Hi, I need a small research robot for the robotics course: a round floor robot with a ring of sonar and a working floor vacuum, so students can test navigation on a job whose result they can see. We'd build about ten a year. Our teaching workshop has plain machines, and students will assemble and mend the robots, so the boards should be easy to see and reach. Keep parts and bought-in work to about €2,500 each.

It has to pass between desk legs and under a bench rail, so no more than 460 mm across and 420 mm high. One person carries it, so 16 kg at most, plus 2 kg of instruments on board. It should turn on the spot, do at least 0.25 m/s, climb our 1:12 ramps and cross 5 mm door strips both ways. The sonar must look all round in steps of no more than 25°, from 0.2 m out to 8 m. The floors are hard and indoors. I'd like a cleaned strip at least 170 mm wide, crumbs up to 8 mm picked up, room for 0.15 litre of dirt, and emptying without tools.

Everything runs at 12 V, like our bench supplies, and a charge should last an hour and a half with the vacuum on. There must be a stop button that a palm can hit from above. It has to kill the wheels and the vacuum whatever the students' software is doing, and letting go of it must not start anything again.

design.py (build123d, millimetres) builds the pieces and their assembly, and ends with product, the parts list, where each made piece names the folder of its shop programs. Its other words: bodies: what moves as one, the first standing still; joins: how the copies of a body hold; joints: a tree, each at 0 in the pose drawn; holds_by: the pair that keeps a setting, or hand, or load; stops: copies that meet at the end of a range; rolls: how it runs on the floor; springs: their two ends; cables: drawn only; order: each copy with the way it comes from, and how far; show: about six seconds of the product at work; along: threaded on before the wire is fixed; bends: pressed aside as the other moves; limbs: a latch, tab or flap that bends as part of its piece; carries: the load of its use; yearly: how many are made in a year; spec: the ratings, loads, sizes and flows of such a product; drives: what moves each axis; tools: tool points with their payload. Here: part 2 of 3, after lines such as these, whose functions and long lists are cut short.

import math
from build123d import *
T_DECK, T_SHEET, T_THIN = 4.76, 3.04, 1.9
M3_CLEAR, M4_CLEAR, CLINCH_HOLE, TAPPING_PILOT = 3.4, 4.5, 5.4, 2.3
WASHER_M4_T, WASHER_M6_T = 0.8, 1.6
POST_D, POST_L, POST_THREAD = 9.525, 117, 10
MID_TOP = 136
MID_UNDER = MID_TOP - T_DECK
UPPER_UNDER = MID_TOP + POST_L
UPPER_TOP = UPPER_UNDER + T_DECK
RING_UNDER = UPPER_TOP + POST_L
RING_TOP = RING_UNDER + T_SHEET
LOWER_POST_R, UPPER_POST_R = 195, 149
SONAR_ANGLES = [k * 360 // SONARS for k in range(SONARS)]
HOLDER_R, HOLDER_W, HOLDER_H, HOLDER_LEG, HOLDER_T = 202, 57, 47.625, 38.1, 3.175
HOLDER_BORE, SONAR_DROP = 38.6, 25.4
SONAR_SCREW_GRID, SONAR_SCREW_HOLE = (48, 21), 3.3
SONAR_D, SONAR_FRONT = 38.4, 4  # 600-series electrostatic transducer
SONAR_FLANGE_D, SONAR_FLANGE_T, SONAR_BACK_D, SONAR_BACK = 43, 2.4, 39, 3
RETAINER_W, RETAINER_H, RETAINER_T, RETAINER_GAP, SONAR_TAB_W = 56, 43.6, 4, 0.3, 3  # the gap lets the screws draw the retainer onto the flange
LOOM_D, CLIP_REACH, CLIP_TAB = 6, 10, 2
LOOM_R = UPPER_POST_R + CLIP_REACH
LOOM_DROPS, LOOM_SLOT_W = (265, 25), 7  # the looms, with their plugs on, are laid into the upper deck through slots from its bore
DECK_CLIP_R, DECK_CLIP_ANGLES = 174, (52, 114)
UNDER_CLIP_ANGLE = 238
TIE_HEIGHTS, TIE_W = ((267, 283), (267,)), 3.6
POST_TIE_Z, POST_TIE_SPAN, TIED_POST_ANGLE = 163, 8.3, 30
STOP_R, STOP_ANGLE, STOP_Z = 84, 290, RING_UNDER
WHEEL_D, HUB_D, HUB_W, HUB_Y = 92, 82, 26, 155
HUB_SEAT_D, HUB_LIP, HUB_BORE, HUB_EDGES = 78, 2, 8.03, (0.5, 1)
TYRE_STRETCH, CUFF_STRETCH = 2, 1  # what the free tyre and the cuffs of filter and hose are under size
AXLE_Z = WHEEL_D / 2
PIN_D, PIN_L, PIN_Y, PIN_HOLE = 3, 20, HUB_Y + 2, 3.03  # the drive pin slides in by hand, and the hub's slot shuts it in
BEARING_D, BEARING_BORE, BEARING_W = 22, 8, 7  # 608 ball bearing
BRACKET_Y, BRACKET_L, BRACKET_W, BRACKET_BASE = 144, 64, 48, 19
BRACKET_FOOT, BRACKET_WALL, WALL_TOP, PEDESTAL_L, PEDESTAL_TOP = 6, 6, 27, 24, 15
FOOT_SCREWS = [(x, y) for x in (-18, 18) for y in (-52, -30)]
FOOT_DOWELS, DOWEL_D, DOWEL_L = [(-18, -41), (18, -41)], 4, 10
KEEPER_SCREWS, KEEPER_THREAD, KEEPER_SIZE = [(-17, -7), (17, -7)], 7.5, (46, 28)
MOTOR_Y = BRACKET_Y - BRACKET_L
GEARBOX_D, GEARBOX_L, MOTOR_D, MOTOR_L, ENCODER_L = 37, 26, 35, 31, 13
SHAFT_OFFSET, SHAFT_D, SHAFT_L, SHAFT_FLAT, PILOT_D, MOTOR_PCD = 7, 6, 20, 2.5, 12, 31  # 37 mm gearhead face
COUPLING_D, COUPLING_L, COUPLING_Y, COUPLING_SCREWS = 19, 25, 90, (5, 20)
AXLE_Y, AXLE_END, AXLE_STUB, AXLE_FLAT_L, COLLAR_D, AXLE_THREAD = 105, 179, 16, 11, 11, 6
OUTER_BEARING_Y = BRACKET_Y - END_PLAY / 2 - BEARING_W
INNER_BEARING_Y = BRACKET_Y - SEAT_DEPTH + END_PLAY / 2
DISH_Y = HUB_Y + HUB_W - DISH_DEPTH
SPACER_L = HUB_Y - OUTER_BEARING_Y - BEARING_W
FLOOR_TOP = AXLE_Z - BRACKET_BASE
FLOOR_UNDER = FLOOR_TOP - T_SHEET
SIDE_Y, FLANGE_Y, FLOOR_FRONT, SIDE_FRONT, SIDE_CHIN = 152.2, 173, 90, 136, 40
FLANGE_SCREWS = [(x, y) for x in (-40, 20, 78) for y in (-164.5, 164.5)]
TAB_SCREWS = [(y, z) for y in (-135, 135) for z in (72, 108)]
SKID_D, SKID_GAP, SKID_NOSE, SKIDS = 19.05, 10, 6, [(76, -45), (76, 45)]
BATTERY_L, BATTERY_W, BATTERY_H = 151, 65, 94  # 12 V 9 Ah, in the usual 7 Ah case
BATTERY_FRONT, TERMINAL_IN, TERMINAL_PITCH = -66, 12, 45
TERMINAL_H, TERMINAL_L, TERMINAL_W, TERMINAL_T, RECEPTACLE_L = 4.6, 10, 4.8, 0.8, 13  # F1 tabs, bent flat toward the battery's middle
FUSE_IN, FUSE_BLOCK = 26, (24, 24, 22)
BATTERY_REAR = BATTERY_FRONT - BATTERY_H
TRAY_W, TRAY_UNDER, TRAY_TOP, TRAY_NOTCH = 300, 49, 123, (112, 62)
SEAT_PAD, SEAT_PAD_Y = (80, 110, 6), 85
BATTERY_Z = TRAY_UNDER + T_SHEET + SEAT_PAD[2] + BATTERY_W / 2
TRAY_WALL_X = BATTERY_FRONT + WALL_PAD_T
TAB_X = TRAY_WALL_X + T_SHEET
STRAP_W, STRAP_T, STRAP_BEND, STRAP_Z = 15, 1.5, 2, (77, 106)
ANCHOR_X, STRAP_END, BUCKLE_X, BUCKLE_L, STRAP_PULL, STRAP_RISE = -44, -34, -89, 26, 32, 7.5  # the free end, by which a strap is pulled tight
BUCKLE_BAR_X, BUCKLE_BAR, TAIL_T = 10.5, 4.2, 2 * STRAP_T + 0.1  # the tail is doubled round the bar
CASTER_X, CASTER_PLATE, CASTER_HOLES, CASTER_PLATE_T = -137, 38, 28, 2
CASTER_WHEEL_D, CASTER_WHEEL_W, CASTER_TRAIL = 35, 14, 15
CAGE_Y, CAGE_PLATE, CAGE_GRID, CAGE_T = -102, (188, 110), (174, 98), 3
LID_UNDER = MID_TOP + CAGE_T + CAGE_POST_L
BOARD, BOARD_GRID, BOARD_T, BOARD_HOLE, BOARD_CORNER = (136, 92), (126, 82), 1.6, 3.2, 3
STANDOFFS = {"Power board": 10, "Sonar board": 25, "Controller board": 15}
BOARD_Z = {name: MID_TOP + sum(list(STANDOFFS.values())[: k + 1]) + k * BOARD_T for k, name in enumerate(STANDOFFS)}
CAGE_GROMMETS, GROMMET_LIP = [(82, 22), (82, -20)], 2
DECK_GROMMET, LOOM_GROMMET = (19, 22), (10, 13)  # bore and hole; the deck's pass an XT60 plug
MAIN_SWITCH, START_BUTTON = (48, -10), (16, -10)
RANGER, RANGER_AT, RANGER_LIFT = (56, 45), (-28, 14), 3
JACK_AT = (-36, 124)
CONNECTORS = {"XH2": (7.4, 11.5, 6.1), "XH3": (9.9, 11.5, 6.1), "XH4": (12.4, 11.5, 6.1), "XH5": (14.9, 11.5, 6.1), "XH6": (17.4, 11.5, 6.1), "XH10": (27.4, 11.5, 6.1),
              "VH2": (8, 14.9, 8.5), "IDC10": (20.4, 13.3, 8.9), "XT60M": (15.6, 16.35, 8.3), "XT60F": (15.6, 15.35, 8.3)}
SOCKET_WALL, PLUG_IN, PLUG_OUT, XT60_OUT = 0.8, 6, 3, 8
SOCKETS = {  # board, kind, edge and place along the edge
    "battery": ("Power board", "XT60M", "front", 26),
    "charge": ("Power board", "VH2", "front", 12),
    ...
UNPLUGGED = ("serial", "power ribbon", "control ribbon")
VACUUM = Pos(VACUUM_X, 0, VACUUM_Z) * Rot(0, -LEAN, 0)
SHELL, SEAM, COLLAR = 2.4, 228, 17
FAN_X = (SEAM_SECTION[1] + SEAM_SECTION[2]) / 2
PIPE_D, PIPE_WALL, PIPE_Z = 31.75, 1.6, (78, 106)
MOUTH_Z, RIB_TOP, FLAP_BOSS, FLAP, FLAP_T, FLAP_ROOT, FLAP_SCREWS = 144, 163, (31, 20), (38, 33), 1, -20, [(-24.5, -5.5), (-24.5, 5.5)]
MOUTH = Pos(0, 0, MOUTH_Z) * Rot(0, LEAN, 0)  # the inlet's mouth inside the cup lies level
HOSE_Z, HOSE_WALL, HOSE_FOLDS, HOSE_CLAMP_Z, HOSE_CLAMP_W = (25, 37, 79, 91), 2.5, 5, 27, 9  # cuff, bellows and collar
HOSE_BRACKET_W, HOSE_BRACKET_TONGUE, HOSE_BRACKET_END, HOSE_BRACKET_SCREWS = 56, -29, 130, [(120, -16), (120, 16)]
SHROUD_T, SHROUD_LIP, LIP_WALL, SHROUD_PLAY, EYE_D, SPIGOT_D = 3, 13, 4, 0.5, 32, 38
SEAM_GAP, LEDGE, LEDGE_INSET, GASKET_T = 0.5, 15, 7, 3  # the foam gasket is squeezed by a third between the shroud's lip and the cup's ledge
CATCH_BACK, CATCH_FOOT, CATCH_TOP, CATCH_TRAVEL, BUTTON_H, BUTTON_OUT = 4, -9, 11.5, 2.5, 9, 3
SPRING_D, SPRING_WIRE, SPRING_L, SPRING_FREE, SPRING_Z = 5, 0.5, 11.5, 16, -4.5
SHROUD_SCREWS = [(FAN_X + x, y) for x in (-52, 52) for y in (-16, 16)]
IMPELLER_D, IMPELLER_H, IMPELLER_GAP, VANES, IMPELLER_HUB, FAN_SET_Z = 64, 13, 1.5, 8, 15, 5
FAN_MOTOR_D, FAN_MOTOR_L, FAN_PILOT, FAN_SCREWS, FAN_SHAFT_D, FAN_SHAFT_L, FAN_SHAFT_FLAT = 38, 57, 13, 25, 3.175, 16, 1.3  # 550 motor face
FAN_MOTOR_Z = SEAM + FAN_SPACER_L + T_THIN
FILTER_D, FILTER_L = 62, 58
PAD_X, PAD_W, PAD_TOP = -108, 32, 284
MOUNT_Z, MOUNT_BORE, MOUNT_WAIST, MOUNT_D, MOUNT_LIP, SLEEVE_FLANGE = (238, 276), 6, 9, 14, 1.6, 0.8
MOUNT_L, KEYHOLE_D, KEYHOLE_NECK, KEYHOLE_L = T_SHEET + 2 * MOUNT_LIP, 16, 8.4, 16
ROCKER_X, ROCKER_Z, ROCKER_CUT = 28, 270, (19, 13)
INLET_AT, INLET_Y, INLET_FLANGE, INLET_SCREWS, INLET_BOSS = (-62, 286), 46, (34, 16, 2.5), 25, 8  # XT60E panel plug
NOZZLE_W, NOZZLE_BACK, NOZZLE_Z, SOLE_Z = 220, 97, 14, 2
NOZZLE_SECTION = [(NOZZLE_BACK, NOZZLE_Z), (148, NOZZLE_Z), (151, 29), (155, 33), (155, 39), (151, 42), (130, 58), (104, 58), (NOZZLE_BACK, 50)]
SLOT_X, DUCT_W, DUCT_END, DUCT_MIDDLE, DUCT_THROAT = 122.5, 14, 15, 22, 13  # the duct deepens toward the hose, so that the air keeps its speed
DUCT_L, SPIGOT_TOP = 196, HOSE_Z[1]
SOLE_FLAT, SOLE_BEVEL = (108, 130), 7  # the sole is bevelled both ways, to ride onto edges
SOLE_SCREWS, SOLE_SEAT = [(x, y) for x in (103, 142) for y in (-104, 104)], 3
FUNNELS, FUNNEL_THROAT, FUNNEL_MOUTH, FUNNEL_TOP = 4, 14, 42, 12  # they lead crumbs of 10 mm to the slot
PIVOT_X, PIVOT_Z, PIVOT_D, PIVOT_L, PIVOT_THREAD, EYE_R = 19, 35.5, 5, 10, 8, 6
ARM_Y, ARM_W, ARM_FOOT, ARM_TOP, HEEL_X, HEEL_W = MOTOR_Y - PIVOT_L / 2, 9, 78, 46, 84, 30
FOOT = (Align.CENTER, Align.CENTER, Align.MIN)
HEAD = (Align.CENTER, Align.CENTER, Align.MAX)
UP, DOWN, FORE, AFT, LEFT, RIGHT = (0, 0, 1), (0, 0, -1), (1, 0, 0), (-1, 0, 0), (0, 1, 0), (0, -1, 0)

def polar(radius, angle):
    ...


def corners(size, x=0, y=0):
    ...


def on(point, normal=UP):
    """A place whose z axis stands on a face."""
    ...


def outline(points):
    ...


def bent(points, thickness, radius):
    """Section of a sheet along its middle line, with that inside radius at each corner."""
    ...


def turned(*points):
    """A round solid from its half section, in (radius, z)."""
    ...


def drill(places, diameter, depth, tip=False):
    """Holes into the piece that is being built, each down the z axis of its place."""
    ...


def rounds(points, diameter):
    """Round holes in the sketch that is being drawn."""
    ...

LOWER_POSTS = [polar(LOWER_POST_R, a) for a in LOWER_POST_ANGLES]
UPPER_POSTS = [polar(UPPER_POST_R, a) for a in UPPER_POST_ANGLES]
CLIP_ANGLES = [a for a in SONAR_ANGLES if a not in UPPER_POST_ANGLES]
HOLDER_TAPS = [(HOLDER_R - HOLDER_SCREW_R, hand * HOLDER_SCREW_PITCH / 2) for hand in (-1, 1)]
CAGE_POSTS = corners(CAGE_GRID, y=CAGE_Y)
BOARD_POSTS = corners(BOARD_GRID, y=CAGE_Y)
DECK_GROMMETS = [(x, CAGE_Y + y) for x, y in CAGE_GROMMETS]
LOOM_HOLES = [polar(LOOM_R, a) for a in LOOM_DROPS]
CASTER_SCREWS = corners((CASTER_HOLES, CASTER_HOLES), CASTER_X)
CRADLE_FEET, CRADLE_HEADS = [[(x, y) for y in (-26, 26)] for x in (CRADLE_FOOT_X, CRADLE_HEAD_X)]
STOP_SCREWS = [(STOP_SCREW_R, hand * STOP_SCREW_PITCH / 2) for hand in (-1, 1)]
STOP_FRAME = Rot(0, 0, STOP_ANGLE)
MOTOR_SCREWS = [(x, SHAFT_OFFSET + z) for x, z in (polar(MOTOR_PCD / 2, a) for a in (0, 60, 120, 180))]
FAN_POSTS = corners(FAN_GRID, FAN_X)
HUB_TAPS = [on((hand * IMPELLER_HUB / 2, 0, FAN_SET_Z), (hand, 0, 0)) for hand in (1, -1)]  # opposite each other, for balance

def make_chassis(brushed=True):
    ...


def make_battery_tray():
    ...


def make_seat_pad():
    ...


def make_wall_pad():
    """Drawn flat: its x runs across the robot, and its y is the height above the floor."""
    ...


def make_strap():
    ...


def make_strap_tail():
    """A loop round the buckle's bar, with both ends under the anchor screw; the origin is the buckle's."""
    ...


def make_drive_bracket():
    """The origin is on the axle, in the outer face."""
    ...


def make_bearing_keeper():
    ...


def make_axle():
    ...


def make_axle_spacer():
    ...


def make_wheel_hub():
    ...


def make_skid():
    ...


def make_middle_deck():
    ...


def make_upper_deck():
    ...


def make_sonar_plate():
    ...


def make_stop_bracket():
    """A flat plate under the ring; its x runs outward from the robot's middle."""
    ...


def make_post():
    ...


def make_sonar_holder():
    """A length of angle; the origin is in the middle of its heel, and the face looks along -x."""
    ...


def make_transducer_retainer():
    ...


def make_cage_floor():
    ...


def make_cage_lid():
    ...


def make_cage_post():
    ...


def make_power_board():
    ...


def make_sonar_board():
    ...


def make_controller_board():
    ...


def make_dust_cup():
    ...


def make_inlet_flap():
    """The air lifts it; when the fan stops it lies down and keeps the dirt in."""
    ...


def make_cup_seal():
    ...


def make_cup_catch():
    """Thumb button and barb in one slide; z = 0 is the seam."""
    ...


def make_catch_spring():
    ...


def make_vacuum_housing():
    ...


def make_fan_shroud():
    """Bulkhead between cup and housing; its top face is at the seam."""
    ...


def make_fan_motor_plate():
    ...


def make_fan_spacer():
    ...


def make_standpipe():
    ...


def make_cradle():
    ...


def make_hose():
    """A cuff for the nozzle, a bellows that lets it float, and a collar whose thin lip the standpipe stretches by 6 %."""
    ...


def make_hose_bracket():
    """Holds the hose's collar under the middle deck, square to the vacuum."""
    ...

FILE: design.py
def make_nozzle():
    (x0, z0), (x1, z1) = NOZZLE_SECTION[5:7]
    with BuildPart() as piece:
        with BuildSketch(Plane.XZ) as shape:
            add(outline(NOZZLE_SECTION))
            fillet(shape.vertices().filter_by_position(Axis.Y, 45, 60), 10)
            fillet(shape.vertices().group_by(Axis.X)[-1], 2)
        extrude(amount=NOZZLE_W / 2, both=True)
        fillet([e for e in piece.edges() if abs(e.center().Y) > NOZZLE_W / 2 - 0.1 and e.center().Z > NOZZLE_Z + 0.1], 1.5)
        with BuildSketch(Plane(origin=((x0 + x1) / 2, 0, (z0 + z1) / 2), x_dir=LEFT, z_dir=(z1 - z0, 0, x0 - x1))):  # sunk panel on the slope
            RectangleRounded(NOZZLE_W - 44, 14, 5)
        extrude(amount=-0.8, mode=Mode.SUBTRACT)
        with Locations(VACUUM):
            add(turned((0, 0), (PIPE_D / 2, 0), (PIPE_D / 2, SPIGOT_TOP - 1), (PIPE_D / 2 - 0.8, SPIGOT_TOP), (0, SPIGOT_TOP)))
        end, half = DUCT_L / 2, DUCT_W / 2
        for y, eaves in ((-end, DUCT_END), (-DUCT_THROAT, DUCT_MIDDLE), (DUCT_THROAT, DUCT_MIDDLE), (end, DUCT_END)):
            with BuildSketch(Plane.XZ.offset(y)):  # the duct, whose gabled roof prints without supports
                with Locations((SLOT_X, 0)):
                    add(outline([(-half, NOZZLE_Z), (half, NOZZLE_Z), (half, eaves), (0, eaves + half), (-half, eaves)]))
        loft(ruled=True, mode=Mode.SUBTRACT)
        drill([VACUUM * Pos(0, 0, SPIGOT_TOP)], PIPE_D - 2 * SHELL, 2 * SPIGOT_TOP)
        with BuildSketch(Plane.XZ.offset(ARM_Y - ARM_W / 2), Plane.XZ.offset(-ARM_Y - ARM_W / 2)):  # arms
            root, under = NOZZLE_BACK + 3, PIVOT_Z - EYE_R
            add(outline([(PIVOT_X, under), (ARM_FOOT - 8, under), (ARM_FOOT, FLOOR_TOP), (root, FLOOR_TOP), (root, ARM_TOP), (PIVOT_X, PIVOT_Z + EYE_R)]))
            with Locations((PIVOT_X, PIVOT_Z)):
                Circle(EYE_R)
            rounds([(PIVOT_X, PIVOT_Z)], PIVOT_D + 0.2)
        extrude(amount=ARM_W)
        drill([on((x, y, NOZZLE_Z), DOWN) for x, y in SOLE_SCREWS], TAPPING_PILOT, 10)
    return piece.part


def make_nozzle_sole():
    back, front, rim, lip = NOZZLE_BACK, NOZZLE_SECTION[1][0], SOLE_Z + SOLE_BEVEL, SLOT_X - DUCT_W / 2
    with BuildPart() as piece:
        with BuildSketch(Plane.XZ):
            add(outline([(back, NOZZLE_Z), (back, rim), (SOLE_FLAT[0], SOLE_Z), (SOLE_FLAT[1], SOLE_Z), (front, rim), (front, NOZZLE_Z)]))
        extrude(amount=NOZZLE_W / 2, both=True)
        with Locations(*[(HEEL_X, hand * ARM_Y, NOZZLE_Z) for hand in (-1, 1)]):  # heels
            Box(back - HEEL_X, HEEL_W, NOZZLE_Z - rim, align=(Align.MIN, Align.CENTER, Align.MAX))
        with BuildSketch(Plane.XZ):  # the slot, whose rear edge is bevelled too
            add(outline([(lip, NOZZLE_Z), (lip, SOLE_Z + 2), (lip - 4, SOLE_Z), (lip + DUCT_W, SOLE_Z), (lip + DUCT_W, NOZZLE_Z)]))
        extrude(amount=DUCT_L / 2, both=True, mode=Mode.SUBTRACT)
        with BuildSketch(Plane.XY.offset(FUNNEL_TOP)):
            with GridLocations(0, DUCT_L / FUNNELS, 1, FUNNELS):
                add(outline([(lip + DUCT_W, -FUNNEL_THROAT / 2), (front, -FUNNEL_MOUTH / 2), (front, FUNNEL_MOUTH / 2), (lip + DUCT_W, FUNNEL_THROAT / 2)]))
        extrude(amount=-FUNNEL_TOP, mode=Mode.SUBTRACT)
        drill([(x, y, NOZZLE_Z) for x, y in SOLE_SCREWS], M3_CLEAR, SOLE_SEAT)
        drill([(x, y, NOZZLE_Z - SOLE_SEAT) for x, y in SOLE_SCREWS], 6.2, NOZZLE_Z)
    return piece.part


# ======== Bought pieces: fasteners


def screw(diameter, length, head, height, key=0, point=0.12):
    """A round-headed screw, with a hexagon socket of that key or else a cross recess."""
    r, tip = diameter / 2, point * diameter
    with BuildPart() as piece:
        with BuildSketch(Plane.XZ):
            with BuildLine():
                rim = height * (0.15 if key else 0.45)
                Polyline((0.3 * head, height), (0, height), (0, -length), (r - min(tip, 0.8 * r), -length), (r, tip - length), (r, 0), (head / 2, 0), (head / 2, rim))
                RadiusArc((head / 2, rim), (0.3 * head, height), -head / 2)
            make_face()
        revolve(axis=Axis.Z)
        with BuildSketch(Plane.XY.offset(height)):
            if key:
                RegularPolygon(key / 2, 6, major_radius=False)
            else:
                Rectangle(0.5 * head, 0.12 * head)
                Rectangle(0.12 * head, 0.5 * head)
        extrude(amount=-0.6 * height, mode=Mode.SUBTRACT)
    return piece.part


def make_cap_screw():
    with BuildPart() as piece:
        add(turned((0, -10), (1.15, -10), (1.5, -9.65), (1.5, 0), (2.75, 0), (2.75, 2.7), (2.5, 3), (0, 3)))
        with BuildSketch(Plane.XY.offset(3)):
            RegularPolygon(1.25, 6, major_radius=False)
        extrude(amount=-1.65, mode=Mode.SUBTRACT)
    return piece.part


def make_set_screw():
    with BuildPart() as piece:
        add(turned((0, -5), (1.15, -5), (1.5, -4.65), (1.5, 0), (0, 0)))
        with BuildSketch():
            RegularPolygon(0.75, 6, major_radius=False)
        extrude(amount=-2, mode=Mode.SUBTRACT)
    return piece.part


def make_shoulder_screw():
    """z = 0 is the seat of the shoulder."""
    shoulder, top = PIVOT_D / 2 - 0.01, PIVOT_L + 4
    with BuildPart() as piece:
        add(turned((0, -PIVOT_THREAD), (1.5, -PIVOT_THREAD), (2, 0.5 - PIVOT_THREAD), (2, 0), (shoulder, 0), (shoulder, PIVOT_L), (4.5, PIVOT_L), (4.5, top - 0.4), (4.1, top), (0, top)))
        with BuildSketch(Plane.XY.offset(top)):
            RegularPolygon(1.25, 6, major_radius=False)
        extrude(amount=-2.4, mode=Mode.SUBTRACT)
    return piece.part


def nut(diameter, flats, height, collar=0):
    with BuildPart() as piece:
        with BuildSketch():
            RegularPolygon(flats / 2, 6, major_radius=False)
        extrude(amount=height)
        if collar:
            Cylinder(0.45 * flats, height + collar, align=FOOT)
        drill([(0, 0, height + collar)], diameter, height + collar)
    return piece.part


def ring(bore, outside, height, start=0):
    return turned((bore / 2, start), (outside / 2, start), (outside / 2, start + height), (bore / 2, start + height))


def dowel(diameter, length):
    r, edge = diameter / 2, diameter / 10
    return turned((0, 0), (r - edge, 0), (r, edge), (r, length - edge), (r - edge, length), (0, length))


def make_clinch_nut():
    return turned((2, -0.9), (CLINCH_HOLE / 2, -0.9), (CLINCH_HOLE / 2, 0), (3.95, 0), (3.95, 2), (2, 2))


def standoff(length):
    with BuildPart() as piece:
        with BuildSketch():
            RegularPolygon(2.75, 6, major_radius=False)
        extrude(amount=length)
        Cylinder(1.5, 6, align=HEAD)
        drill([(0, 0, length)], 3, 7)
    return piece.part


# ======== Bought pieces: units


def make_gearmotor():
    """The origin is on the output shaft, in the gearhead's face; the body lies toward -z."""
    with BuildPart() as piece:
        with Locations((0, -SHAFT_OFFSET, 0)):
            motor_end = -GEARBOX_L - MOTOR_L
            add(turned((0, 0), (GEARBOX_D / 2, 0), (GEARBOX_D / 2, -GEARBOX_L), (MOTOR_D / 2 - 0.5, -GEARBOX_L), (MOTOR_D / 2 - 0.5, motor_end), (MOTOR_D / 2, motor_end),
                       (MOTOR_D / 2, motor_end - ENCODER_L + 1), (MOTOR_D / 2 - 1, motor_end - ENCODER_L), (0, motor_end - ENCODER_L)))
        Cylinder(PILOT_D / 2 - 0.02, BRACKET_WALL, align=FOOT)
        drill([(0, 0, BRACKET_WALL)], SHAFT_D + 0.04, BRACKET_WALL + 10)
        drill([(x, -z, 0) for x, z in MOTOR_SCREWS], 3, 6)
    return piece.part


def make_gearmotor_shaft():
    with BuildPart() as piece:
        add(turned((0, -9.9), (SHAFT_D / 2, -9.9), (SHAFT_D / 2, SHAFT_L - 0.4), (SHAFT_D / 2 - 0.4, SHAFT_L), (0, SHAFT_L)))
        with Locations((0, -SHAFT_FLAT, 8)):
            Box(SHAFT_D, SHAFT_D, SHAFT_L, align=(Align.CENTER, Align.MAX, Align.MIN), mode=Mode.SUBTRACT)
    return piece.part


def make_coupling():
    with BuildPart() as piece:
        add(ring(SHAFT_D, COUPLING_D, COUPLING_L))
        add(ring(COUPLING_D - 1, COUPLING_D, 5, start=10), mode=Mode.SUBTRACT)
        drill([on((0, -COUPLING_D / 2, z), RIGHT) for z in COUPLING_SCREWS], 3, COUPLING_D / 2)
    return piece.part


def make_tyre():
    with BuildPart() as piece:
        add(ring(HUB_SEAT_D - TYRE_STRETCH, WHEEL_D, HUB_W - 2 * HUB_LIP, start=HUB_LIP))
        fillet(piece.edges().filter_by(GeomType.CIRCLE).sort_by(SortBy.RADIUS)[-2:], 3)
    return piece.part


def make_caster_plate():
    with BuildPart() as piece:
        with BuildSketch():
            RectangleRounded(CASTER_PLATE, CASTER_PLATE, 4)
            rounds(corners((CASTER_HOLES, CASTER_HOLES)), M4_CLEAR)
        extrude(amount=-CASTER_PLATE_T)
        add(turned((0, 0), (13, 0), (13, -6), (12, -7), (4, -7), (4, -9.54), (6, -9.54), (6, -11.5), (0, -11.5)))
    return piece.part


def make_caster_fork():
    axle = (-CASTER_TRAIL, CASTER_WHEEL_D / 2 - TRAY_UNDER)
    inside = CASTER_WHEEL_W / 2 + 0.2
    with BuildPart() as piece:
        add(ring(8.05, 28, 2.48, start=-9.5))
        with BuildSketch(Plane.XZ.offset(inside), Plane.XZ.offset(-inside - 1.5)):
            add(outline([(-10, -9), (axle[0] - 5, axle[1]), (axle[0] + 4, axle[1] - 3), (10, -14), (10, -9)]))
            with Locations(axle):
                Circle(5.5)
        extrude(amount=1.5)
        with Locations(on((axle[0], 0, axle[1]), LEFT)):
            Cylinder(2.5, 2 * inside + 5)
    return piece.part


def make_caster_wheel():
    with BuildPart() as piece:
        add(ring(5.05, CASTER_WHEEL_D, CASTER_WHEEL_W, start=-CASTER_WHEEL_W / 2))
        fillet(piece.edges().filter_by(GeomType.CIRCLE).sort_by(SortBy.RADIUS)[-2:], 3)
    return piece.part


def make_battery():
    with BuildPart() as piece:
        with BuildSketch():
            RectangleRounded(BATTERY_L, BATTERY_W, 2)
        extrude(amount=BATTERY_H)
        chamfer(piece.faces().sort_by(Axis.Z)[0].edges(), 1)
        post, top = BATTERY_L / 2 - TERMINAL_IN, BATTERY_H + TERMINAL_H
        with BuildSketch(*[Plane.XZ.offset(hand * TERMINAL_PITCH / 2) for hand in (-1, 1)]):
            add(bent([(post, BATTERY_H), (post, top), (post - TERMINAL_L, top)], TERMINAL_T, TERMINAL_T))
        extrude(amount=TERMINAL_W / 2, both=True)
    return piece.part


def make_receptacle():
    """A fully insulated 4.8 push-on receptacle; the origin is at the tab's tip, and the wire leaves along -x."""
    with BuildPart() as piece:
        with BuildSketch(Plane.YZ.offset(-5)):
            RectangleRounded(7.4, 3.6, 1)
        extrude(amount=12)
        with Locations(on((-5, 0, 0), AFT)):
            Cylinder(2.8, RECEPTACLE_L - 5, align=FOOT)
        Box(TERMINAL_L, TERMINAL_W, TERMINAL_T - 0.04, align=(Align.MIN, Align.CENTER, Align.CENTER), mode=Mode.SUBTRACT)
    return piece.part


def make_battery_fuse():
    """Fuse holder and socket, which stay on their battery; z = 0 is the battery's top."""
    length, width, height = FUSE_BLOCK
    with BuildPart() as piece:
        with BuildSketch():
            RectangleRounded(length, width, 3)
        extrude(amount=height)
        with Locations(FUSE_PORT):
            add(plug("XT60F", 0), mode=Mode.SUBTRACT)
        with Locations((length / 2 - 4, 0, height)):  # the head of the blade fuse
            Box(3.8, 11, 2, align=FOOT)
    return piece.part


def make_buckle():
    """z = 0 is the strap's underside."""
    with BuildPart() as piece:
        with BuildSketch(Plane.XY.offset(BATTERY_L - SIDE_Y)):
            RectangleRounded(BUCKLE_L, STRAP_W + 5, 3)
        extrude(amount=7)
        Box(BUCKLE_L, STRAP_W, STRAP_T, align=FOOT, mode=Mode.SUBTRACT)
        with Locations((2.5, 0, 0)):
            Box(BUCKLE_L, STRAP_W, 6, align=FOOT, mode=Mode.SUBTRACT)
        with BuildSketch(Plane.XZ):  # the bar for the tail's loop
            with Locations((BUCKLE_BAR_X, STRAP_T + BUCKLE_BAR / 2)):
                RectangleRounded(BUCKLE_BAR, BUCKLE_BAR, STRAP_BEND)
        extrude(amount=STRAP_W / 2, both=True)
    return piece.part


def make_buckle_cam():
    with BuildPart() as piece:
        with Locations((-5, 0, STRAP_T)):
            Box(7, STRAP_W, 3.5, align=FOOT)
        fillet(piece.edges().filter_by(Axis.Y).group_by(Axis.Z)[-1], 1.5)
    return piece.part


def make_transducer():
    """z = 0 is the front of the flange."""
    face, flange, back, rear = SONAR_D / 2, SONAR_FLANGE_D / 2, SONAR_BACK_D / 2, -SONAR_FLANGE_T - SONAR_BACK
    with BuildPart() as piece:
        add(turned((0, SONAR_FRONT), (face - 0.6, SONAR_FRONT), (face, SONAR_FRONT - 0.6), (face, 0), (flange, 0), (flange, -SONAR_FLANGE_T), (back, -SONAR_FLANGE_T), (back, rear),
                   (back - 2, rear), (back - 2, rear + 2), (0, rear + 2)))
        with BuildSketch(Plane.XY.offset(SONAR_FRONT)):  # perforated cover
            Circle(1.3)
            for k in (1, 2, 3):
                with PolarLocations(5 * k, 6 * k):
                    Circle(1.3)
        extrude(amount=-0.8, mode=Mode.SUBTRACT)
        with Locations((0, 0, rear + 2)):  # leaf spring and terminal tabs
            Box(2 * back - 2, 7, 1.5, align=HEAD)
            with Locations((back - 3, 0, 0)):
                Box(0.6, SONAR_TAB_W, 6, align=HEAD)
        with Locations((flange - 0.5, 0, -SONAR_FLANGE_T)):
            Box(1, SONAR_TAB_W, SONAR_BACK + 4, align=HEAD)
    return piece.part


def make_loom_clip():
    """z = 0 lies on the plate; the loop is toward +x."""
    with BuildPart() as piece:
        with BuildSketch(Plane.XZ):
            with Locations((CLIP_REACH, LOOM_D / 2 + 1)):
                Circle(LOOM_D / 2 + 1)
            with Locations((-5, 0)):
                Rectangle(CLIP_REACH + 4, CLIP_TAB, align=(Align.MIN, Align.MIN))
            rounds([(CLIP_REACH, LOOM_D / 2 + 1)], LOOM_D + 0.2)
        extrude(amount=4.5, both=True)
        drill([(0, 0, CLIP_TAB)], 4.3, CLIP_TAB)
    return piece.part


def cable_tie(span):
    """The origin is on the post; the cable lies that far toward +x."""
    with BuildPart() as piece:
        with BuildSketch():
            with Locations((span / 2 - 0.8, 0)):
                SlotCenterToCenter(span - 1.6, POST_D + 2)
                SlotCenterToCenter(span - 1.6, POST_D, mode=Mode.SUBTRACT)
            with Locations((span - 1.6 + POST_D / 2 + 2, 0)):
                Rectangle(4, 5)
        extrude(amount=TIE_W)
    return piece.part


def grommet(bore, hole, slit=0):
    bore, neck, lip = bore / 2, hole / 2, hole / 2 + GROMMET_LIP
    with BuildPart() as piece:
        add(turned((bore, 1.5), (lip - 1, 1.5), (lip, 0), (neck, 0), (neck, -T_DECK), (lip, -T_DECK), (lip - 1, -T_DECK - 1.5), (bore, -T_DECK - 1.5)))
        if slit:
            Box(lip, slit, 4 * T_DECK, align=(Align.MIN, Align.CENTER, Align.CENTER), mode=Mode.SUBTRACT)
    return piece.part


def make_mount():
    """A rubber grommet for a sleeve; z = 0 lies on the housing."""
    bore, waist, lip = MOUNT_BORE / 2, MOUNT_WAIST / 2, MOUNT_D / 2
    return turned((bore, 0), (lip, 0), (lip, MOUNT_LIP - 0.6), (lip - 1, MOUNT_LIP), (waist, MOUNT_LIP), (waist, MOUNT_L - MOUNT_LIP), (lip - 1, MOUNT_L - MOUNT_LIP), (lip, MOUNT_L - MOUNT_LIP + 0.6),
                  (lip, MOUNT_L), (bore, MOUNT_L))


def make_mount_sleeve():
    """It bears on the insert, so the screw's load stays out of the plastic and the rubber."""
    bore, tube, flange = 2.1, MOUNT_BORE / 2, MOUNT_D / 2 - 0.5
    return turned((bore, 0), (tube, 0), (tube, MOUNT_L), (flange, MOUNT_L), (flange, MOUNT_L + SLEEVE_FLANGE), (bore, MOUNT_L + SLEEVE_FLANGE))


def socket(kind):
    """The origin is on the board's edge; the mouth looks along +x."""
    width, depth, height = CONNECTORS[kind]
    with BuildPart() as piece:
        Box(depth, width, height, align=(Align.MAX, Align.CENTER, Align.MIN))
        add(plug(kind, 0), mode=Mode.SUBTRACT)
    return piece.part


def plug(kind, grip=0.04):
    width, _, height = CONNECTORS[kind]
    with BuildPart() as piece:
        with BuildSketch(Plane.YZ.offset(-PLUG_IN)):
            with Locations((0, height / 2)):
                Rectangle(width - 2 * SOCKET_WALL + grip, height - 2 * SOCKET_WALL)
            with Locations((0, height - SOCKET_WALL)):  # key
                Rectangle(2, SOCKET_WALL)
        extrude(amount=PLUG_IN + PLUG_OUT)
        if kind.startswith("XT60"):  # the grip
            Box(XT60_OUT, width, height - 0.2, align=(Align.MIN, Align.CENTER, Align.MIN))
    return piece.part


def make_fan_inlet():
    """A flanged panel plug; the origin is as a socket's."""
    width, breadth, thickness = INLET_FLANGE
    with BuildPart() as piece:
        with BuildSketch(Plane.YZ):
            with Locations((0, CONNECTORS["XT60M"][2] / 2)):
                RectangleRounded(width, breadth, 4)
                rounds([(-INLET_SCREWS / 2, 0), (INLET_SCREWS / 2, 0)], M3_CLEAR)
        extrude(amount=-thickness)
        add(socket("XT60M"))
        add(plug("XT60M", 0), mode=Mode.SUBTRACT)
    return piece.part


def socket_place(name):
    board, _, edge, along = SOCKETS[name]
    x, y, turn = {"front": (BOARD[0] / 2, along, 0), "rear": (-BOARD[0] / 2, along, 180), "side": (along, -BOARD[1] / 2, -90)}[edge]
    return Pos(x, CAGE_Y + y, BOARD_Z[board] + BOARD_T) * Rot(0, 0, turn)


def make_ribbon_cable():
    """Both plugs and the ribbon between them; the origin is at the upper socket."""
    lower = (socket_place("control ribbon").inverse() * socket_place("power ribbon")).position
    height, half, stand = CONNECTORS["IDC10"][2], 6.35, 5
    with BuildPart() as piece:
        with Locations((0, 0, 0), lower):
            add(plug("IDC10"))
            with Locations((PLUG_OUT, 0, height / 2)):
                Box(stand, 17, 6, align=(Align.MIN, Align.CENTER, Align.CENTER))
        with BuildSketch(Plane.YZ.offset(PLUG_OUT + stand)):
            add(outline([(-half, height), (half, height), (half + 1, height / 2), (lower.Y + half, lower.Z + height / 2), (lower.Y + half, lower.Z + 1), (lower.Y - half, lower.Z + 1),
                         (lower.Y - half - 3, lower.Z + height / 2), (-half - 2, height / 2)]))
        extrude(amount=1)
    return piece.part


def make_ranging_module():
    with BuildPart() as piece:
        with Locations((0, 0, RANGER_LIFT)):
            Box(*RANGER, BOARD_T, align=FOOT)
        with Locations((RANGER[0] / 2 - 3, 0, 0)):  # headers
            Box(2.54, 9 * 2.54, RANGER_LIFT, align=FOOT)
        with Locations((3 - RANGER[0] / 2, 0, 0)):
            Box(2.54, 3 * 2.54, RANGER_LIFT, align=FOOT)
        top = RANGER_LIFT + BOARD_T
        with Locations((-17, -11, top)):  # transformer, coil and chips
            Box(15, 15, 12, align=FOOT)
        with Locations((-17, 12, top)):
            Cylinder(5, 9, align=FOOT)
        with Locations((2, 4, top), (15, -4, top)):
            Box(7, 21, 4, align=FOOT)
    return piece.part


def tabs(z, pitch):
    """Two blade terminals that hang from the piece that is being built."""
    with Locations((0, -pitch / 2, z), (0, pitch / 2, z)):
        Box(2.8, 0.8, 5, align=HEAD)


def make_main_switch():
    """z = 0 is the panel's underside."""
    with BuildPart() as piece:
        Box(13, 8, 10, align=HEAD)
        add(turned((0, 0), (3, 0), (3, 8), (1.3, 8), (1.8, 17), (1, 18), (0, 18)))
        with Locations((0, 0, -10), (4.7, 0, -10)):
            Box(0.8, 2, 4, align=HEAD)
    return piece.part


def make_start_button():
    """z = 0 is the panel's top."""
    with BuildPart() as piece:
        add(turned((0, 1.6), (4.2, 1.6), (4.2, 1), (4.6, 1), (4.6, 1.6), (6, 1.6), (7, 0.6), (7, 0), (6, 0), (6, -10), (5, -10), (5, -12), (0, -12)))
        tabs(-12, 5)
    return piece.part


def make_charge_socket():
    with BuildPart() as piece:
        add(turned((1, 1), (1, -7), (2.8, -7), (2.8, 2), (5, 2), (5, 0), (4, 0), (4, -10), (3.25, -10), (3.25, -14), (0, -14), (0, 1)))
        tabs(-14, 4)
    return piece.part


def make_stop_button():
    with BuildPart() as piece:
        add(turned((0, 9), (9, 9), (11, 0), (8, 0), (8, -15), (7, -15), (7, -28), (0, -28)))
        tabs(-28, 6)
    return piece.part


def make_stop_button_head():
    with BuildPart() as piece:
        add(turned((0, 9), (5, 9), (5, 14), (14, 14), (14, 22), (0, 22)))
        fillet(piece.edges().sort_by(Axis.Z)[-1], 5)
    return piece.part


def make_rocker_switch():
    with BuildPart() as piece:
        Box(ROCKER_CUT[0] + 0.08, ROCKER_CUT[1], 13, align=HEAD)  # over its spring catches
        with BuildSketch():
            RectangleRounded(ROCKER_CUT[0] + 2, ROCKER_CUT[1] + 2, 1)
        extrude(amount=1.5)
        with BuildSketch(Plane.XZ):
            add(outline([(-8, 1), (8, 1), (8, 4.5), (0, 2.8), (-8, 2.3)]))
        extrude(amount=5, both=True)
        with Locations((-4, 0, -13), (4, 0, -13)):
            Box(0.8, 4.8, 5, align=HEAD)
    return piece.part


def make_fan_motor():
    with BuildPart() as piece:
        add(turned((0, -4), (FAN_PILOT / 2, -4), (FAN_PILOT / 2, 0), (FAN_MOTOR_D / 2, 0), (FAN_MOTOR_D / 2, FAN_MOTOR_L), (5, FAN_MOTOR_L), (5, FAN_MOTOR_L + 4), (0, FAN_MOTOR_L + 4)))
        drill([on((0, 0, -4), DOWN)], FAN_SHAFT_D + 0.04, FAN_MOTOR_L)
        drill([on((hand * FAN_SCREWS / 2, 0, 0), DOWN) for hand in (-1, 1)], 3, 7)
        with Locations((0, -14, FAN_MOTOR_L), (0, 14, FAN_MOTOR_L)):
            Box(4.8, 0.8, 6, align=FOOT)
    return piece.part


def make_fan_motor_shaft():
    with BuildPart() as piece:
        with Locations((0, 0, FAN_MOTOR_L - 4.1)):
            Cylinder(FAN_SHAFT_D / 2, FAN_MOTOR_L - 4.1 + FAN_SHAFT_L, align=HEAD)
        with Locations((FAN_SHAFT_FLAT, 0, -7)):
            Box(2, 4, 14, align=(Align.MIN, Align.CENTER, Align.MAX), mode=Mode.SUBTRACT)
    return piece.part


def make_impeller():
    """The shaft's end bottoms in the blind bore, which sets the gap to the shroud."""
    disc = 1.2
    with BuildPart() as piece:
        with Locations((0, 0, IMPELLER_H)):
            Cylinder(IMPELLER_D / 2, disc, align=HEAD)
        with BuildSketch():
            Circle(IMPELLER_HUB / 2)
            with PolarLocations(EYE_D / 2 - 3, VANES, start_angle=180 / VANES):
                Rectangle(IMPELLER_D / 2 - EYE_D / 2 + 2.5, 1, align=(Align.MIN, Align.CENTER))
        extrude(amount=IMPELLER_H - disc)
        drill([(0, 0, IMPELLER_H)], FAN_SHAFT_D, SEAM + IMPELLER_GAP + IMPELLER_H - FAN_MOTOR_Z + FAN_SHAFT_L)
        drill(HUB_TAPS, 3, IMPELLER_HUB / 2)
    return piece.part


def make_filter():
    """A pleated cartridge whose cuff grips the shroud's spigot."""
    with BuildPart() as piece:
        add(ring(SPIGOT_D - CUFF_STRETCH, FILTER_D, 7, start=-7))
        with BuildSketch(Plane.XY.offset(-7)):
            pleats = 24
            add(outline([polar(FILTER_D / 2 - (3 if k % 2 else 9), k * 180 / pleats) for k in range(2 * pleats)]))
            Circle(SPIGOT_D / 2 + 1, mode=Mode.SUBTRACT)
        extrude(amount=10 - FILTER_L)
        with Locations((0, 0, -FILTER_L)):
            Cylinder(FILTER_D / 2 - 2, 3, align=FOOT)
    return piece.part


def make_hose_clamp():
    bore = PIPE_D + 2 * HOSE_WALL
    with BuildPart() as piece:
        add(ring(bore, bore + 1.4, HOSE_CLAMP_W))
        with Locations(on((bore / 2 + 3.8, 0, HOSE_CLAMP_W / 2), LEFT)):
            Cylinder(3.6, 18)
    return piece.part


# ======== Places

DRIVES = [Pos(0, 0, AXLE_Z) * Rot(0, 0, turn) for turn in (180, 0)]  # right, left
HOLDERS = [Rot(0, 0, a) * Pos(HOLDER_R, 0, RING_UNDER) for a in SONAR_ANGLES]
SONAR_SEATS = [h * Plane(origin=(-HOLDER_T, 0, -SONAR_DROP), x_dir=LEFT, z_dir=FORE).location for h in HOLDERS]
CLIPS = [Rot(0, 0, a) * Pos(UPPER_POST_R, 0, RING_UNDER) * Rot(180, 0, 0) for a in CLIP_ANGLES]
DECK_CLIPS = [Rot(0, 0, a) * Pos(DECK_CLIP_R, 0, MID_TOP) for a in DECK_CLIP_ANGLES]
UNDER_CLIPS = [Rot(0, 0, UNDER_CLIP_ANGLE) * Pos(UPPER_POST_R, 0, UPPER_UNDER) * Rot(180, 0, 0)]
POST_TIES = [Rot(0, 0, TIED_POST_ANGLE) * Pos(LOWER_POST_R, 0, POST_TIE_Z) * Rot(0, 0, 180), Pos(*CAGE_POSTS[2], POST_TIE_Z) * Rot(0, 0, 90)]
BATTERIES = [Plane(origin=(BATTERY_REAR, hand * BATTERY_L / 2, BATTERY_Z), x_dir=(0, -hand, 0), z_dir=FORE).location for hand in (-1, 1)]
RECEPTACLES = [p * Pos(BATTERY_L / 2 - TERMINAL_IN - TERMINAL_L, hand * TERMINAL_PITCH / 2, BATTERY_H + TERMINAL_H) for p in BATTERIES for hand in (-1, 1)]
FUSES = [p * Pos(BATTERY_L / 2 - FUSE_IN, 0, BATTERY_H) for p in BATTERIES]
FUSE_PORT = Pos(0, 0, FUSE_BLOCK[2]) * Rot(0, -90, 0)
BUCKLES = [Plane(origin=(BUCKLE_X, -SIDE_Y, z), x_dir=FORE, z_dir=RIGHT).location for z in STRAP_Z]

ANCHORS = [on((ANCHOR_X, hand * SIDE_Y, z), (0, hand, 0)) for hand in (-1, 1) for z in STRAP_Z]
STRAP_SEATS = [p * Pos(0, 0, TAIL_T if p.position.Y < 0 else STRAP_T) for p in ANCHORS]
CASTER = Pos(CASTER_X, 0, TRAY_UNDER)
FAN_MOTOR = VACUUM * Pos(FAN_X, 0, FAN_MOTOR_Z)
IMPELLER = VACUUM * Pos(FAN_X, 0, SEAM + IMPELLER_GAP)
ROCKER = VACUUM * Plane(origin=(ROCKER_X, 0, ROCKER_Z), x_dir=LEFT, z_dir=FORE).location
MOUNTS = [VACUUM * on((PAD_X, 0, z), AFT) for z in MOUNT_Z]
FAN_INLET = VACUUM * Plane(origin=(INLET_AT[0], INLET_Y + INLET_FLANGE[2], INLET_AT[1] - CONNECTORS["XT60M"][2] / 2), x_dir=LEFT, z_dir=UP).location
INLET_SEATS = [FAN_INLET * on((0, hand * INLET_SCREWS / 2, CONNECTORS["XT60M"][2] / 2), FORE) for hand in (-1, 1)]
SPRING = VACUUM * on((CATCH_BACK, 0, SEAM + SPRING_Z), FORE)
PIVOTS = [on((PIVOT_X, hand * MOTOR_Y, PIVOT_Z), (0, -hand, 0)) for hand in (-1, 1)]
SWITCH = Pos(MAIN_SWITCH[0], CAGE_Y + MAIN_SWITCH[1], LID_UNDER)
START = Pos(START_BUTTON[0], CAGE_Y + START_BUTTON[1], LID_UNDER + CAGE_T)
STOP = STOP_FRAME * Pos(STOP_R, 0, STOP_Z)
FLIP = Rot(180, 0, 0)


def axial(y, x=0, z=0):
    """A place on each drive, looking out along its axle."""
    return [d * Pos(x, y, z) * Rot(-90, 0, 0) for d in DRIVES]


def level(points, z, normal=UP):
    return [on((x, y, z), normal) for x, y in points]


def tie_place(drop, z):
    post = polar(UPPER_POST_R, drop + 5)
    loom = polar(LOOM_R, drop)
    return Pos(*post, z) * Rot(0, 0, math.degrees(math.atan2(loom[1] - post[1], loom[0] - post[0])))


def sockets_of(kind, plugged=False):
    return [name for name, row in SOCKETS.items() if row[1] == kind and not (plugged and name in UNPLUGGED)]


CHASSIS_NUTS = (level(FLANGE_SCREWS, MID_UNDER - T_SHEET, DOWN) + [on((TAB_X + T_SHEET, y, z), FORE) for y, z in TAB_SCREWS]
                + [a * Pos(0, 0, -T_SHEET) * FLIP for a in ANCHORS])
CRADLE_NUTS = level(CRADLE_FEET, MID_TOP + T_SHEET) + level(CRADLE_HEADS, UPPER_UNDER - T_SHEET, DOWN)

if __name__ == "__main__":
    m4x8, m4x10, m4x12 = [screw(4, length, 7.6, 2.2, key=2.5) for length in (8, 10, 12)]
    m3x6, m3x8 = [screw(3, length, 5.7, 1.65, key=2) for length in (6, 8)]
    pan_m4, tapping = screw(4, 12, 8, 3.1), screw(2.9, 9.5, 5.5, 2.4, point=0.8)
    cap_screw, set_screw, clinch_nut, lock_nut, wheel_nut = make_cap_screw(), make_set_screw(), make_clinch_nut(), nut(4, 7, 3.2, 1.8), nut(6, 10, 5.2, 1.8)
    washer_m4, washer_m6, insert_m4 = ring(4.3, 9, WASHER_M4_T), ring(6.4, 12, WASHER_M6_T), ring(4, 5, 6, start=-6)
    inner_ring, outer_ring, drive_pin, foot_dowel = ring(BEARING_BORE, 12.5, BEARING_W), ring(12.55, BEARING_D, BEARING_W), dowel(PIN_D, PIN_L), dowel(DOWEL_D, DOWEL_L)
    bracket, keeper, axle, spacer, hub, tyre = make_drive_bracket(), make_bearing_keeper(), make_axle(), make_axle_spacer(), make_wheel_hub(), make_tyre()
    gearmotor, gearmotor_shaft, coupling, skid, shoulder_screw = make_gearmotor(), make_gearmotor_shaft(), make_coupling(), make_skid(), make_shoulder_screw()
    battery, battery_fuse, seat_pad, strap, strap_tail, buckle, buckle_cam = make_battery(), make_battery_fuse(), make_seat_pad(), make_strap(), make_strap_tail(), make_buckle(), make_buckle_cam()
    post, holder, transducer, retainer, clip = make_post(), make_sonar_holder(), make_transducer(), make_transducer_retainer(), make_loom_clip()
    loom_tie, post_tie = cable_tie(math.dist(LOOM_HOLES[0], polar(UPPER_POST_R, 270))), cable_tie(POST_TIE_SPAN)
    deck_grommet, loom_grommet = grommet(*DECK_GROMMET), grommet(*LOOM_GROMMET, slit=0.3)
    receptacle, cage_post, fan_spacer, mount, mount_sleeve = make_receptacle(), make_cage_post(), make_fan_spacer(), make_mount(), make_mount_sleeve()
    short_standoff, long_standoff, top_standoff = [standoff(length) for length in STANDOFFS.values()]
    sockets, plugs = {kind: socket(kind) for kind in CONNECTORS}, {kind: plug(kind) for kind in CONNECTORS}
    bearing_places = axial(INNER_BEARING_Y) + axial(OUTER_BEARING_Y)

    assembly = Compound(children=[
        Pos(0, 0, 0) * make_chassis(),  # Chassis-1
        *[p * clinch_nut for p in CHASSIS_NUTS],  # Chassis nut
        *[p * skid for p in level(SKIDS, FLOOR_UNDER)],  # Skid
        *[p * m4x12 for p in level(SKIDS, FLOOR_TOP)],  # Skid screw
        *[d * Pos(0, BRACKET_Y, 0) * bracket for d in DRIVES],  # Drive bracket
        *[d * Pos(x, BRACKET_Y + y, BRACKET_FOOT - BRACKET_BASE - DOWEL_L) * foot_dowel for d in DRIVES for x, y in FOOT_DOWELS],  # Bracket dowel
        *[d * on((x, BRACKET_Y + y, FLOOR_UNDER - AXLE_Z), DOWN) * m4x10 for d in DRIVES for x, y in FOOT_SCREWS],  # Bracket screw, thread lock
        *[p * gearmotor for p in axial(MOTOR_Y)],  # Gearmotor
        *[p * gearmotor_shaft for p in axial(MOTOR_Y)],  # Gearmotor shaft
        *[p * Pos(x, -z, 0) * cap_screw for p in axial(MOTOR_Y + BRACKET_WALL) for x, z in MOTOR_SCREWS],  # Gearmotor screw, thread lock
        *[p * coupling for p in axial(COUPLING_Y)],  # Coupling
        *[d * Pos(0, COUPLING_Y + y, SHAFT_FLAT + 5) * set_screw for d in DRIVES for y in COUPLING_SCREWS],  # Coupling set screw, thread lock
        *[p * axle for p in axial(AXLE_Y)],  # Axle
        *[p * inner_ring for p in bearing_places],  # Bearing inner ring
        *[p * outer_ring for p in bearing_places],  # Bearing outer ring
        *[p * keeper for p in axial(BRACKET_Y)],  # Bearing keeper
        *[p * Pos(x, -z, 0) * m3x8 for p in axial(BRACKET_Y + T_THIN) for x, z in KEEPER_SCREWS],  # Keeper screw
        *[p * spacer for p in axial(HUB_Y - SPACER_L)],  # Axle spacer
        *[d * on((-PIN_L / 2, PIN_Y, 0), FORE) * drive_pin for d in DRIVES],  # Drive pin
        *[p * hub for p in axial(HUB_Y)],  # Wheel hub
        *[p * tyre for p in axial(HUB_Y)],  # Tyre
        *[p * washer_m6 for p in axial(DISH_Y)],  # Wheel washer
        *[p * wheel_nut for p in axial(DISH_Y + WASHER_M6_T)],  # Wheel nut
        Pos(0, 0, 0) * make_battery_tray(),  # Battery tray-1
        *[p * clinch_nut for p in level(CASTER_SCREWS, TRAY_UNDER + T_SHEET)],  # Tray nut
        *[on((TRAY_WALL_X, y, z), AFT) * m4x10 for y, z in TAB_SCREWS],  # Tray screw
        CASTER * make_caster_plate(),  # Caster plate-1
        CASTER * make_caster_fork(),  # Caster fork-1
        on((CASTER_X - CASTER_TRAIL, 0, CASTER_WHEEL_D / 2), LEFT) * make_caster_wheel(),  # Caster wheel-1
        *[p * m4x8 for p in level(CASTER_SCREWS, TRAY_UNDER - CASTER_PLATE_T, DOWN)],  # Caster screw, thread lock
        *[Pos(BATTERY_REAR + BATTERY_H / 2, hand * SEAT_PAD_Y, TRAY_UNDER + T_SHEET) * seat_pad for hand in (-1, 1)],  # Seat pad
        Plane.YZ.offset(BATTERY_FRONT).location * make_wall_pad(),  # Wall pad-1
        *[p * battery for p in BATTERIES],  # Battery
        *[p * receptacle for p in RECEPTACLES],  # Battery receptacle
        *[p * battery_fuse for p in FUSES],  # Battery fuse
        *[p * FUSE_PORT * plugs["XT60F"] for p in FUSES],  # Battery plug
        *[Pos(0, 0, z) * strap for z in STRAP_Z],  # Strap
        *[p * strap_tail for p in BUCKLES],  # Strap tail
        *[p * buckle for p in BUCKLES],  # Buckle
        *[p * buckle_cam for p in BUCKLES],  # Buckle cam
        *[p * washer_m4 for p in STRAP_SEATS],  # Strap washer
        *[p * Pos(0, 0, WASHER_M4_T) * m4x10 for p in STRAP_SEATS],  # Strap screw, thread lock
        Pos(0, 0, 0) * make_nozzle(),  # Nozzle-1
        Pos(0, 0, 0) * make_nozzle_sole(),  # Nozzle sole-1
        *[p * tapping for p in level(SOLE_SCREWS, NOZZLE_Z - SOLE_SEAT, DOWN)],  # Sole screw
        *[p * shoulder_screw for p in PIVOTS],  # Nozzle pivot, thread lock
        VACUUM * make_hose(),  # Hose-1
        VACUUM * Pos(0, 0, HOSE_CLAMP_Z) * make_hose_clamp(),  # Hose clamp-1
        Pos(0, 0, 0) * make_hose_bracket(),  # Hose bracket-1
        *[p * clinch_nut for p in level(HOSE_BRACKET_SCREWS, MID_UNDER - T_SHEET, DOWN)],  # Hose bracket nut
        *[p * m4x12 for p in level(HOSE_BRACKET_SCREWS, MID_TOP)],  # Hose bracket screw
        Pos(0, 0, MID_UNDER) * make_middle_deck(),  # Middle deck-1
        *[p * m4x12 for p in level(FLANGE_SCREWS, MID_TOP)],  # Deck screw
        *[p * post for p in level(LOWER_POSTS, MID_TOP) + level(UPPER_POSTS, UPPER_TOP)],  # Post
        *[p * m4x12 for p in level(LOWER_POSTS, MID_UNDER, DOWN) + level(UPPER_POSTS, UPPER_UNDER, DOWN)],  # Post foot screw
        *[p * m4x12 for p in level(LOWER_POSTS, UPPER_TOP)],  # Post head screw
        *[p * deck_grommet for p in level(DECK_GROMMETS, MID_TOP)],  # Grommet
        *[Rot(0, 0, a) * Pos(LOOM_R, 0, UPPER_TOP) * loom_grommet for a in LOOM_DROPS],  # Loom grommet
        Pos(*JACK_AT, MID_TOP) * make_charge_socket(),  # Charge socket-1
        on((*JACK_AT, MID_UNDER), DOWN) * nut(8, 13, 4),  # Charge socket nut-1
        Pos(0, CAGE_Y, MID_TOP) * make_cage_floor(),  # Cage floor-1
        *[p * cage_post for p in level(CAGE_POSTS, MID_TOP + CAGE_T)],  # Cage post
        Pos(0, CAGE_Y, LID_UNDER) * make_cage_lid(),  # Cage lid-1
        *[p * m4x12 for p in level(CAGE_POSTS, LID_UNDER + CAGE_T)],  # Lid screw
        SWITCH * make_main_switch(),  # Main switch-1
        SWITCH * Pos(0, 0, CAGE_T) * nut(6, 10, 3),  # Main switch nut-1
        START * make_start_button(),  # Start button-1
        START * Pos(0, 0, -CAGE_T) * FLIP * nut(12, 18, 6),  # Start button nut-1
        *[p * short_standoff for p in level(BOARD_POSTS, MID_TOP)],  # Standoff 10
        *[p * long_standoff for p in level(BOARD_POSTS, BOARD_Z["Power board"] + BOARD_T)],  # Standoff 25
        *[p * top_standoff for p in level(BOARD_POSTS, BOARD_Z["Sonar board"] + BOARD_T)],  # Standoff 15
        *[p * m3x6 for p in level(BOARD_POSTS, BOARD_Z["Controller board"] + BOARD_T)],  # Board screw
        Pos(0, CAGE_Y, BOARD_Z["Power board"]) * make_power_board(),  # Power board-1
        Pos(0, CAGE_Y, BOARD_Z["Sonar board"]) * make_sonar_board(),  # Sonar board-1
        Pos(0, CAGE_Y, BOARD_Z["Controller board"]) * make_controller_board(),  # Controller board-1
        Pos(RANGER_AT[0], CAGE_Y + RANGER_AT[1], BOARD_Z["Controller board"] + BOARD_T) * make_ranging_module(),  # Ranging module-1
        *[socket_place(n) * sockets["XH2"] for n in sockets_of("XH2")],  # Socket XH2
        socket_place("serial") * sockets["XH3"],  # Socket XH3-1
        socket_place("panel") * sockets["XH4"],  # Socket XH4-1
        *[socket_place(n) * sockets["XH5"] for n in sockets_of("XH5")],  # Socket XH5
        *[socket_place(n) * sockets["XH6"] for n in sockets_of("XH6")],  # Socket XH6
        *[socket_place(n) * sockets["XH10"] for n in sockets_of("XH10")],  # Socket XH10
        *[socket_place(n) * sockets["VH2"] for n in sockets_of("VH2")],  # Socket VH2
        *[socket_place(n) * sockets["IDC10"] for n in sockets_of("IDC10")],  # Socket IDC10
        socket_place("battery") * sockets["XT60M"],  # Socket XT60M-1
        socket_place("fan") * sockets["XT60F"],  # Socket XT60F-1
        *[socket_place(n) * plugs["XH2"] for n in sockets_of("XH2", True)],  # Plug XH2
        socket_place("panel") * plugs["XH4"],  # Plug XH4-1
        *[socket_place(n) * plugs["XH5"] for n in sockets_of("XH5", True)],  # Plug XH5
        *[socket_place(n) * plugs["XH6"] for n in sockets_of("XH6", True)],  # Plug XH6
        *[socket_place(n) * plugs["XH10"] for n in sockets_of("XH10", True)],  # Plug XH10
        *[socket_place(n) * plugs["VH2"] for n in sockets_of("VH2", True)],  # Plug VH2
        *[p * plugs["XT60M"] for p in (socket_place("battery"), FAN_INLET)],  # Plug XT60M
        socket_place("fan") * plugs["XT60F"],  # Plug XT60F-1
        socket_place("control ribbon") * make_ribbon_cable(),  # Ribbon cable-1
        Pos(0, 0, 0) * make_cradle(),  # Cradle-1
        *[p * clinch_nut for p in CRADLE_NUTS],  # Cradle nut
        *[p * m4x12 for p in level(CRADLE_FEET, MID_UNDER, DOWN) + level(CRADLE_HEADS, UPPER_TOP)],  # Cradle screw
        Pos(0, 0, UPPER_UNDER) * make_upper_deck(),  # Upper deck-1
        STOP_FRAME * make_stop_bracket(),  # Stop bracket-1
        *[STOP_FRAME * p * clinch_nut for p in level(STOP_SCREWS, RING_UNDER - T_DECK, DOWN)],  # Stop bracket nut
        *[STOP_FRAME * p * m4x12 for p in level(STOP_SCREWS, RING_TOP)],  # Stop bracket screw
        STOP * make_stop_button(),  # Stop button-1
        STOP * make_stop_button_head(),  # Stop button head-1
        STOP * Pos(0, 0, -T_DECK) * FLIP * nut(16, 24, 8),  # Stop button nut-1
        VACUUM * make_vacuum_housing(),  # Vacuum housing-1
        *[p * insert_m4 for p in MOUNTS],  # Housing insert
        *[p * mount for p in MOUNTS],  # Vacuum mount
        *[p * mount_sleeve for p in MOUNTS],  # Mount sleeve
        *[p * Pos(0, 0, MOUNT_L + SLEEVE_FLANGE) * m4x12 for p in MOUNTS],  # Housing screw, nylon patch
        FAN_INLET * make_fan_inlet(),  # Fan inlet-1
        *[p * tapping for p in INLET_SEATS],  # Inlet screw
        ROCKER * make_rocker_switch(),  # Vacuum switch-1
        VACUUM * Pos(0, 0, SEAM) * make_fan_shroud(),  # Fan shroud-1
        VACUUM * Pos(0, 0, SEAM - SHROUD_LIP - GASKET_T) * make_cup_seal(),  # Cup seal-1
        VACUUM * Pos(0, 0, SEAM) * make_cup_catch(),  # Cup catch-1
        SPRING * make_catch_spring(),  # Catch spring-1
        *[VACUUM * p * tapping for p in level(SHROUD_SCREWS, SEAM - SHROUD_T, DOWN)],  # Shroud screw
        *[VACUUM * p * fan_spacer for p in level(FAN_POSTS, SEAM)],  # Fan spacer
        *[VACUUM * p * m3x8 for p in level(FAN_POSTS, FAN_MOTOR_Z) + level(FAN_POSTS, SEAM - SHROUD_T, DOWN)],  # Fan spacer screw, nylon patch
        FAN_MOTOR * Pos(0, 0, -T_THIN) * make_fan_motor_plate(),  # Fan motor plate-1
        FAN_MOTOR * make_fan_motor(),  # Fan motor-1
        FAN_MOTOR * make_fan_motor_shaft(),  # Fan motor shaft-1
        *[FAN_MOTOR * on((hand * FAN_SCREWS / 2, 0, -T_THIN), DOWN) * m3x6 for hand in (-1, 1)],  # Fan motor screw, nylon patch
        IMPELLER * make_impeller(),  # Impeller-1
        *[IMPELLER * p * Pos(0, 0, r + 5 - IMPELLER_HUB / 2) * set_screw for p, r in zip(HUB_TAPS, (FAN_SHAFT_FLAT, FAN_SHAFT_D / 2))],  # Impeller set screw, nylon patch
        VACUUM * Pos(FAN_X, 0, SEAM - SHROUD_T) * make_filter(),  # Filter-1
        VACUUM * make_dust_cup(),  # Dust cup-1
        VACUUM * make_standpipe(),  # Standpipe-1
        VACUUM * MOUTH * make_inlet_flap(),  # Inlet flap-1
        *[VACUUM * MOUTH * p * tapping for p in level(FLAP_SCREWS, FLAP_T)],  # Flap screw
        Pos(0, 0, RING_UNDER) * make_sonar_plate(),  # Sonar plate-1
        *[p * pan_m4 for p in level(UPPER_POSTS[:1], RING_TOP)],  # Ring front screw, thread lock
        *[p * m4x12 for p in level(UPPER_POSTS[1:], RING_TOP)],  # Ring screw, thread lock
        *[p * Rot(0, 180, 0) * holder for p in HOLDERS],  # Sonar holder
        *[p * Pos(-x, y, T_SHEET) * m3x8 for p in HOLDERS for x, y in HOLDER_TAPS],  # Holder screw
        *[p * transducer for p in SONAR_SEATS],  # Sonar transducer
        *[p * retainer for p in SONAR_SEATS],  # Transducer retainer
        *[p * Pos(x, y, HOLDER_T) * tapping for p in SONAR_SEATS for x, y in corners(SONAR_SCREW_GRID)],  # Transducer screw
        *[p * clip for p in CLIPS + DECK_CLIPS + UNDER_CLIPS],  # Loom clip
        *[p * pan_m4 for p in [c * Pos(0, 0, -T_SHEET) * FLIP for c in CLIPS] + [c * Pos(0, 0, -T_DECK) * FLIP for c in DECK_CLIPS + UNDER_CLIPS]],  # Clip screw
        *[p * Pos(0, 0, CLIP_TAB) * lock_nut for p in CLIPS + DECK_CLIPS + UNDER_CLIPS],  # Clip nut
        *[tie_place(drop, z) * loom_tie for drop, heights in zip(LOOM_DROPS, TIE_HEIGHTS) for z in heights],  # Cable tie
        *[p * post_tie for p in POST_TIES],  # Post tie
    ])

# ======== Cables


def spot(place, x=0, y=0, z=0):
    return tuple((place * Pos(x, y, z)).position)


def way(place, direction=UP):
    return tuple((place * Pos(*direction)).position - place.position)


def outlet(place, kind, aside=0, out=0):
    """Where a lead leaves the plug at that place, or a point further out."""
    return spot(place, (XT60_OUT if kind.startswith("XT60") else PLUG_OUT) + out, aside, CONNECTORS[kind][2] / 2)


def port(name, aside=0, out=0):
    return outlet(socket_place(name), SOCKETS[name][1], aside, out)


def lead(diameter, colour, *points):
    """A cable along straight runs between the points, with a bend of four diameters' radius at each corner where there is room."""
    points = [Vector(*p) for p in points]
    runs = [b - a for a, b in zip(points, points[1:])]
    wanted = [0, *[4 * diameter * math.tan(math.radians(a.get_angle(b)) / 2) for a, b in zip(runs, runs[1:])], 0]
    share = [min(1, run.length / max(a + b, 0.01)) for run, a, b in zip(runs, wanted, wanted[1:])]
    setback = [0, *[w * min(a, b) for w, a, b in zip(wanted[1:], share, share[1:])], 0]
    through = []
    for k, run in enumerate(runs):
        for point in (points[k] + run.normalized() * setback[k], points[k + 1] - run.normalized() * setback[k + 1]):
            if not through or (point - Vector(*through[-1][1])).length > 0.5:
                through.append(["frame", tuple(point), tuple(run.normalized())])
    return {"d": diameter, "finish": f"{colour} plastic", "through": through}


def terminal_lead(battery, pole):
    """From a battery's tab to its own fuse and socket, along its top."""
    tab, fuse, turn = RECEPTACLES[2 * battery + (pole > 0)], FUSES[battery], 11.5
    return [spot(tab, -RECEPTACLE_L), spot(tab, -RECEPTACLE_L - turn), spot(fuse, 3 - FUSE_BLOCK[0] / 2 - turn, 6 * pole, TERMINAL_H), spot(fuse, -FUSE_BLOCK[0] / 2, 6 * pole, TERMINAL_H)]
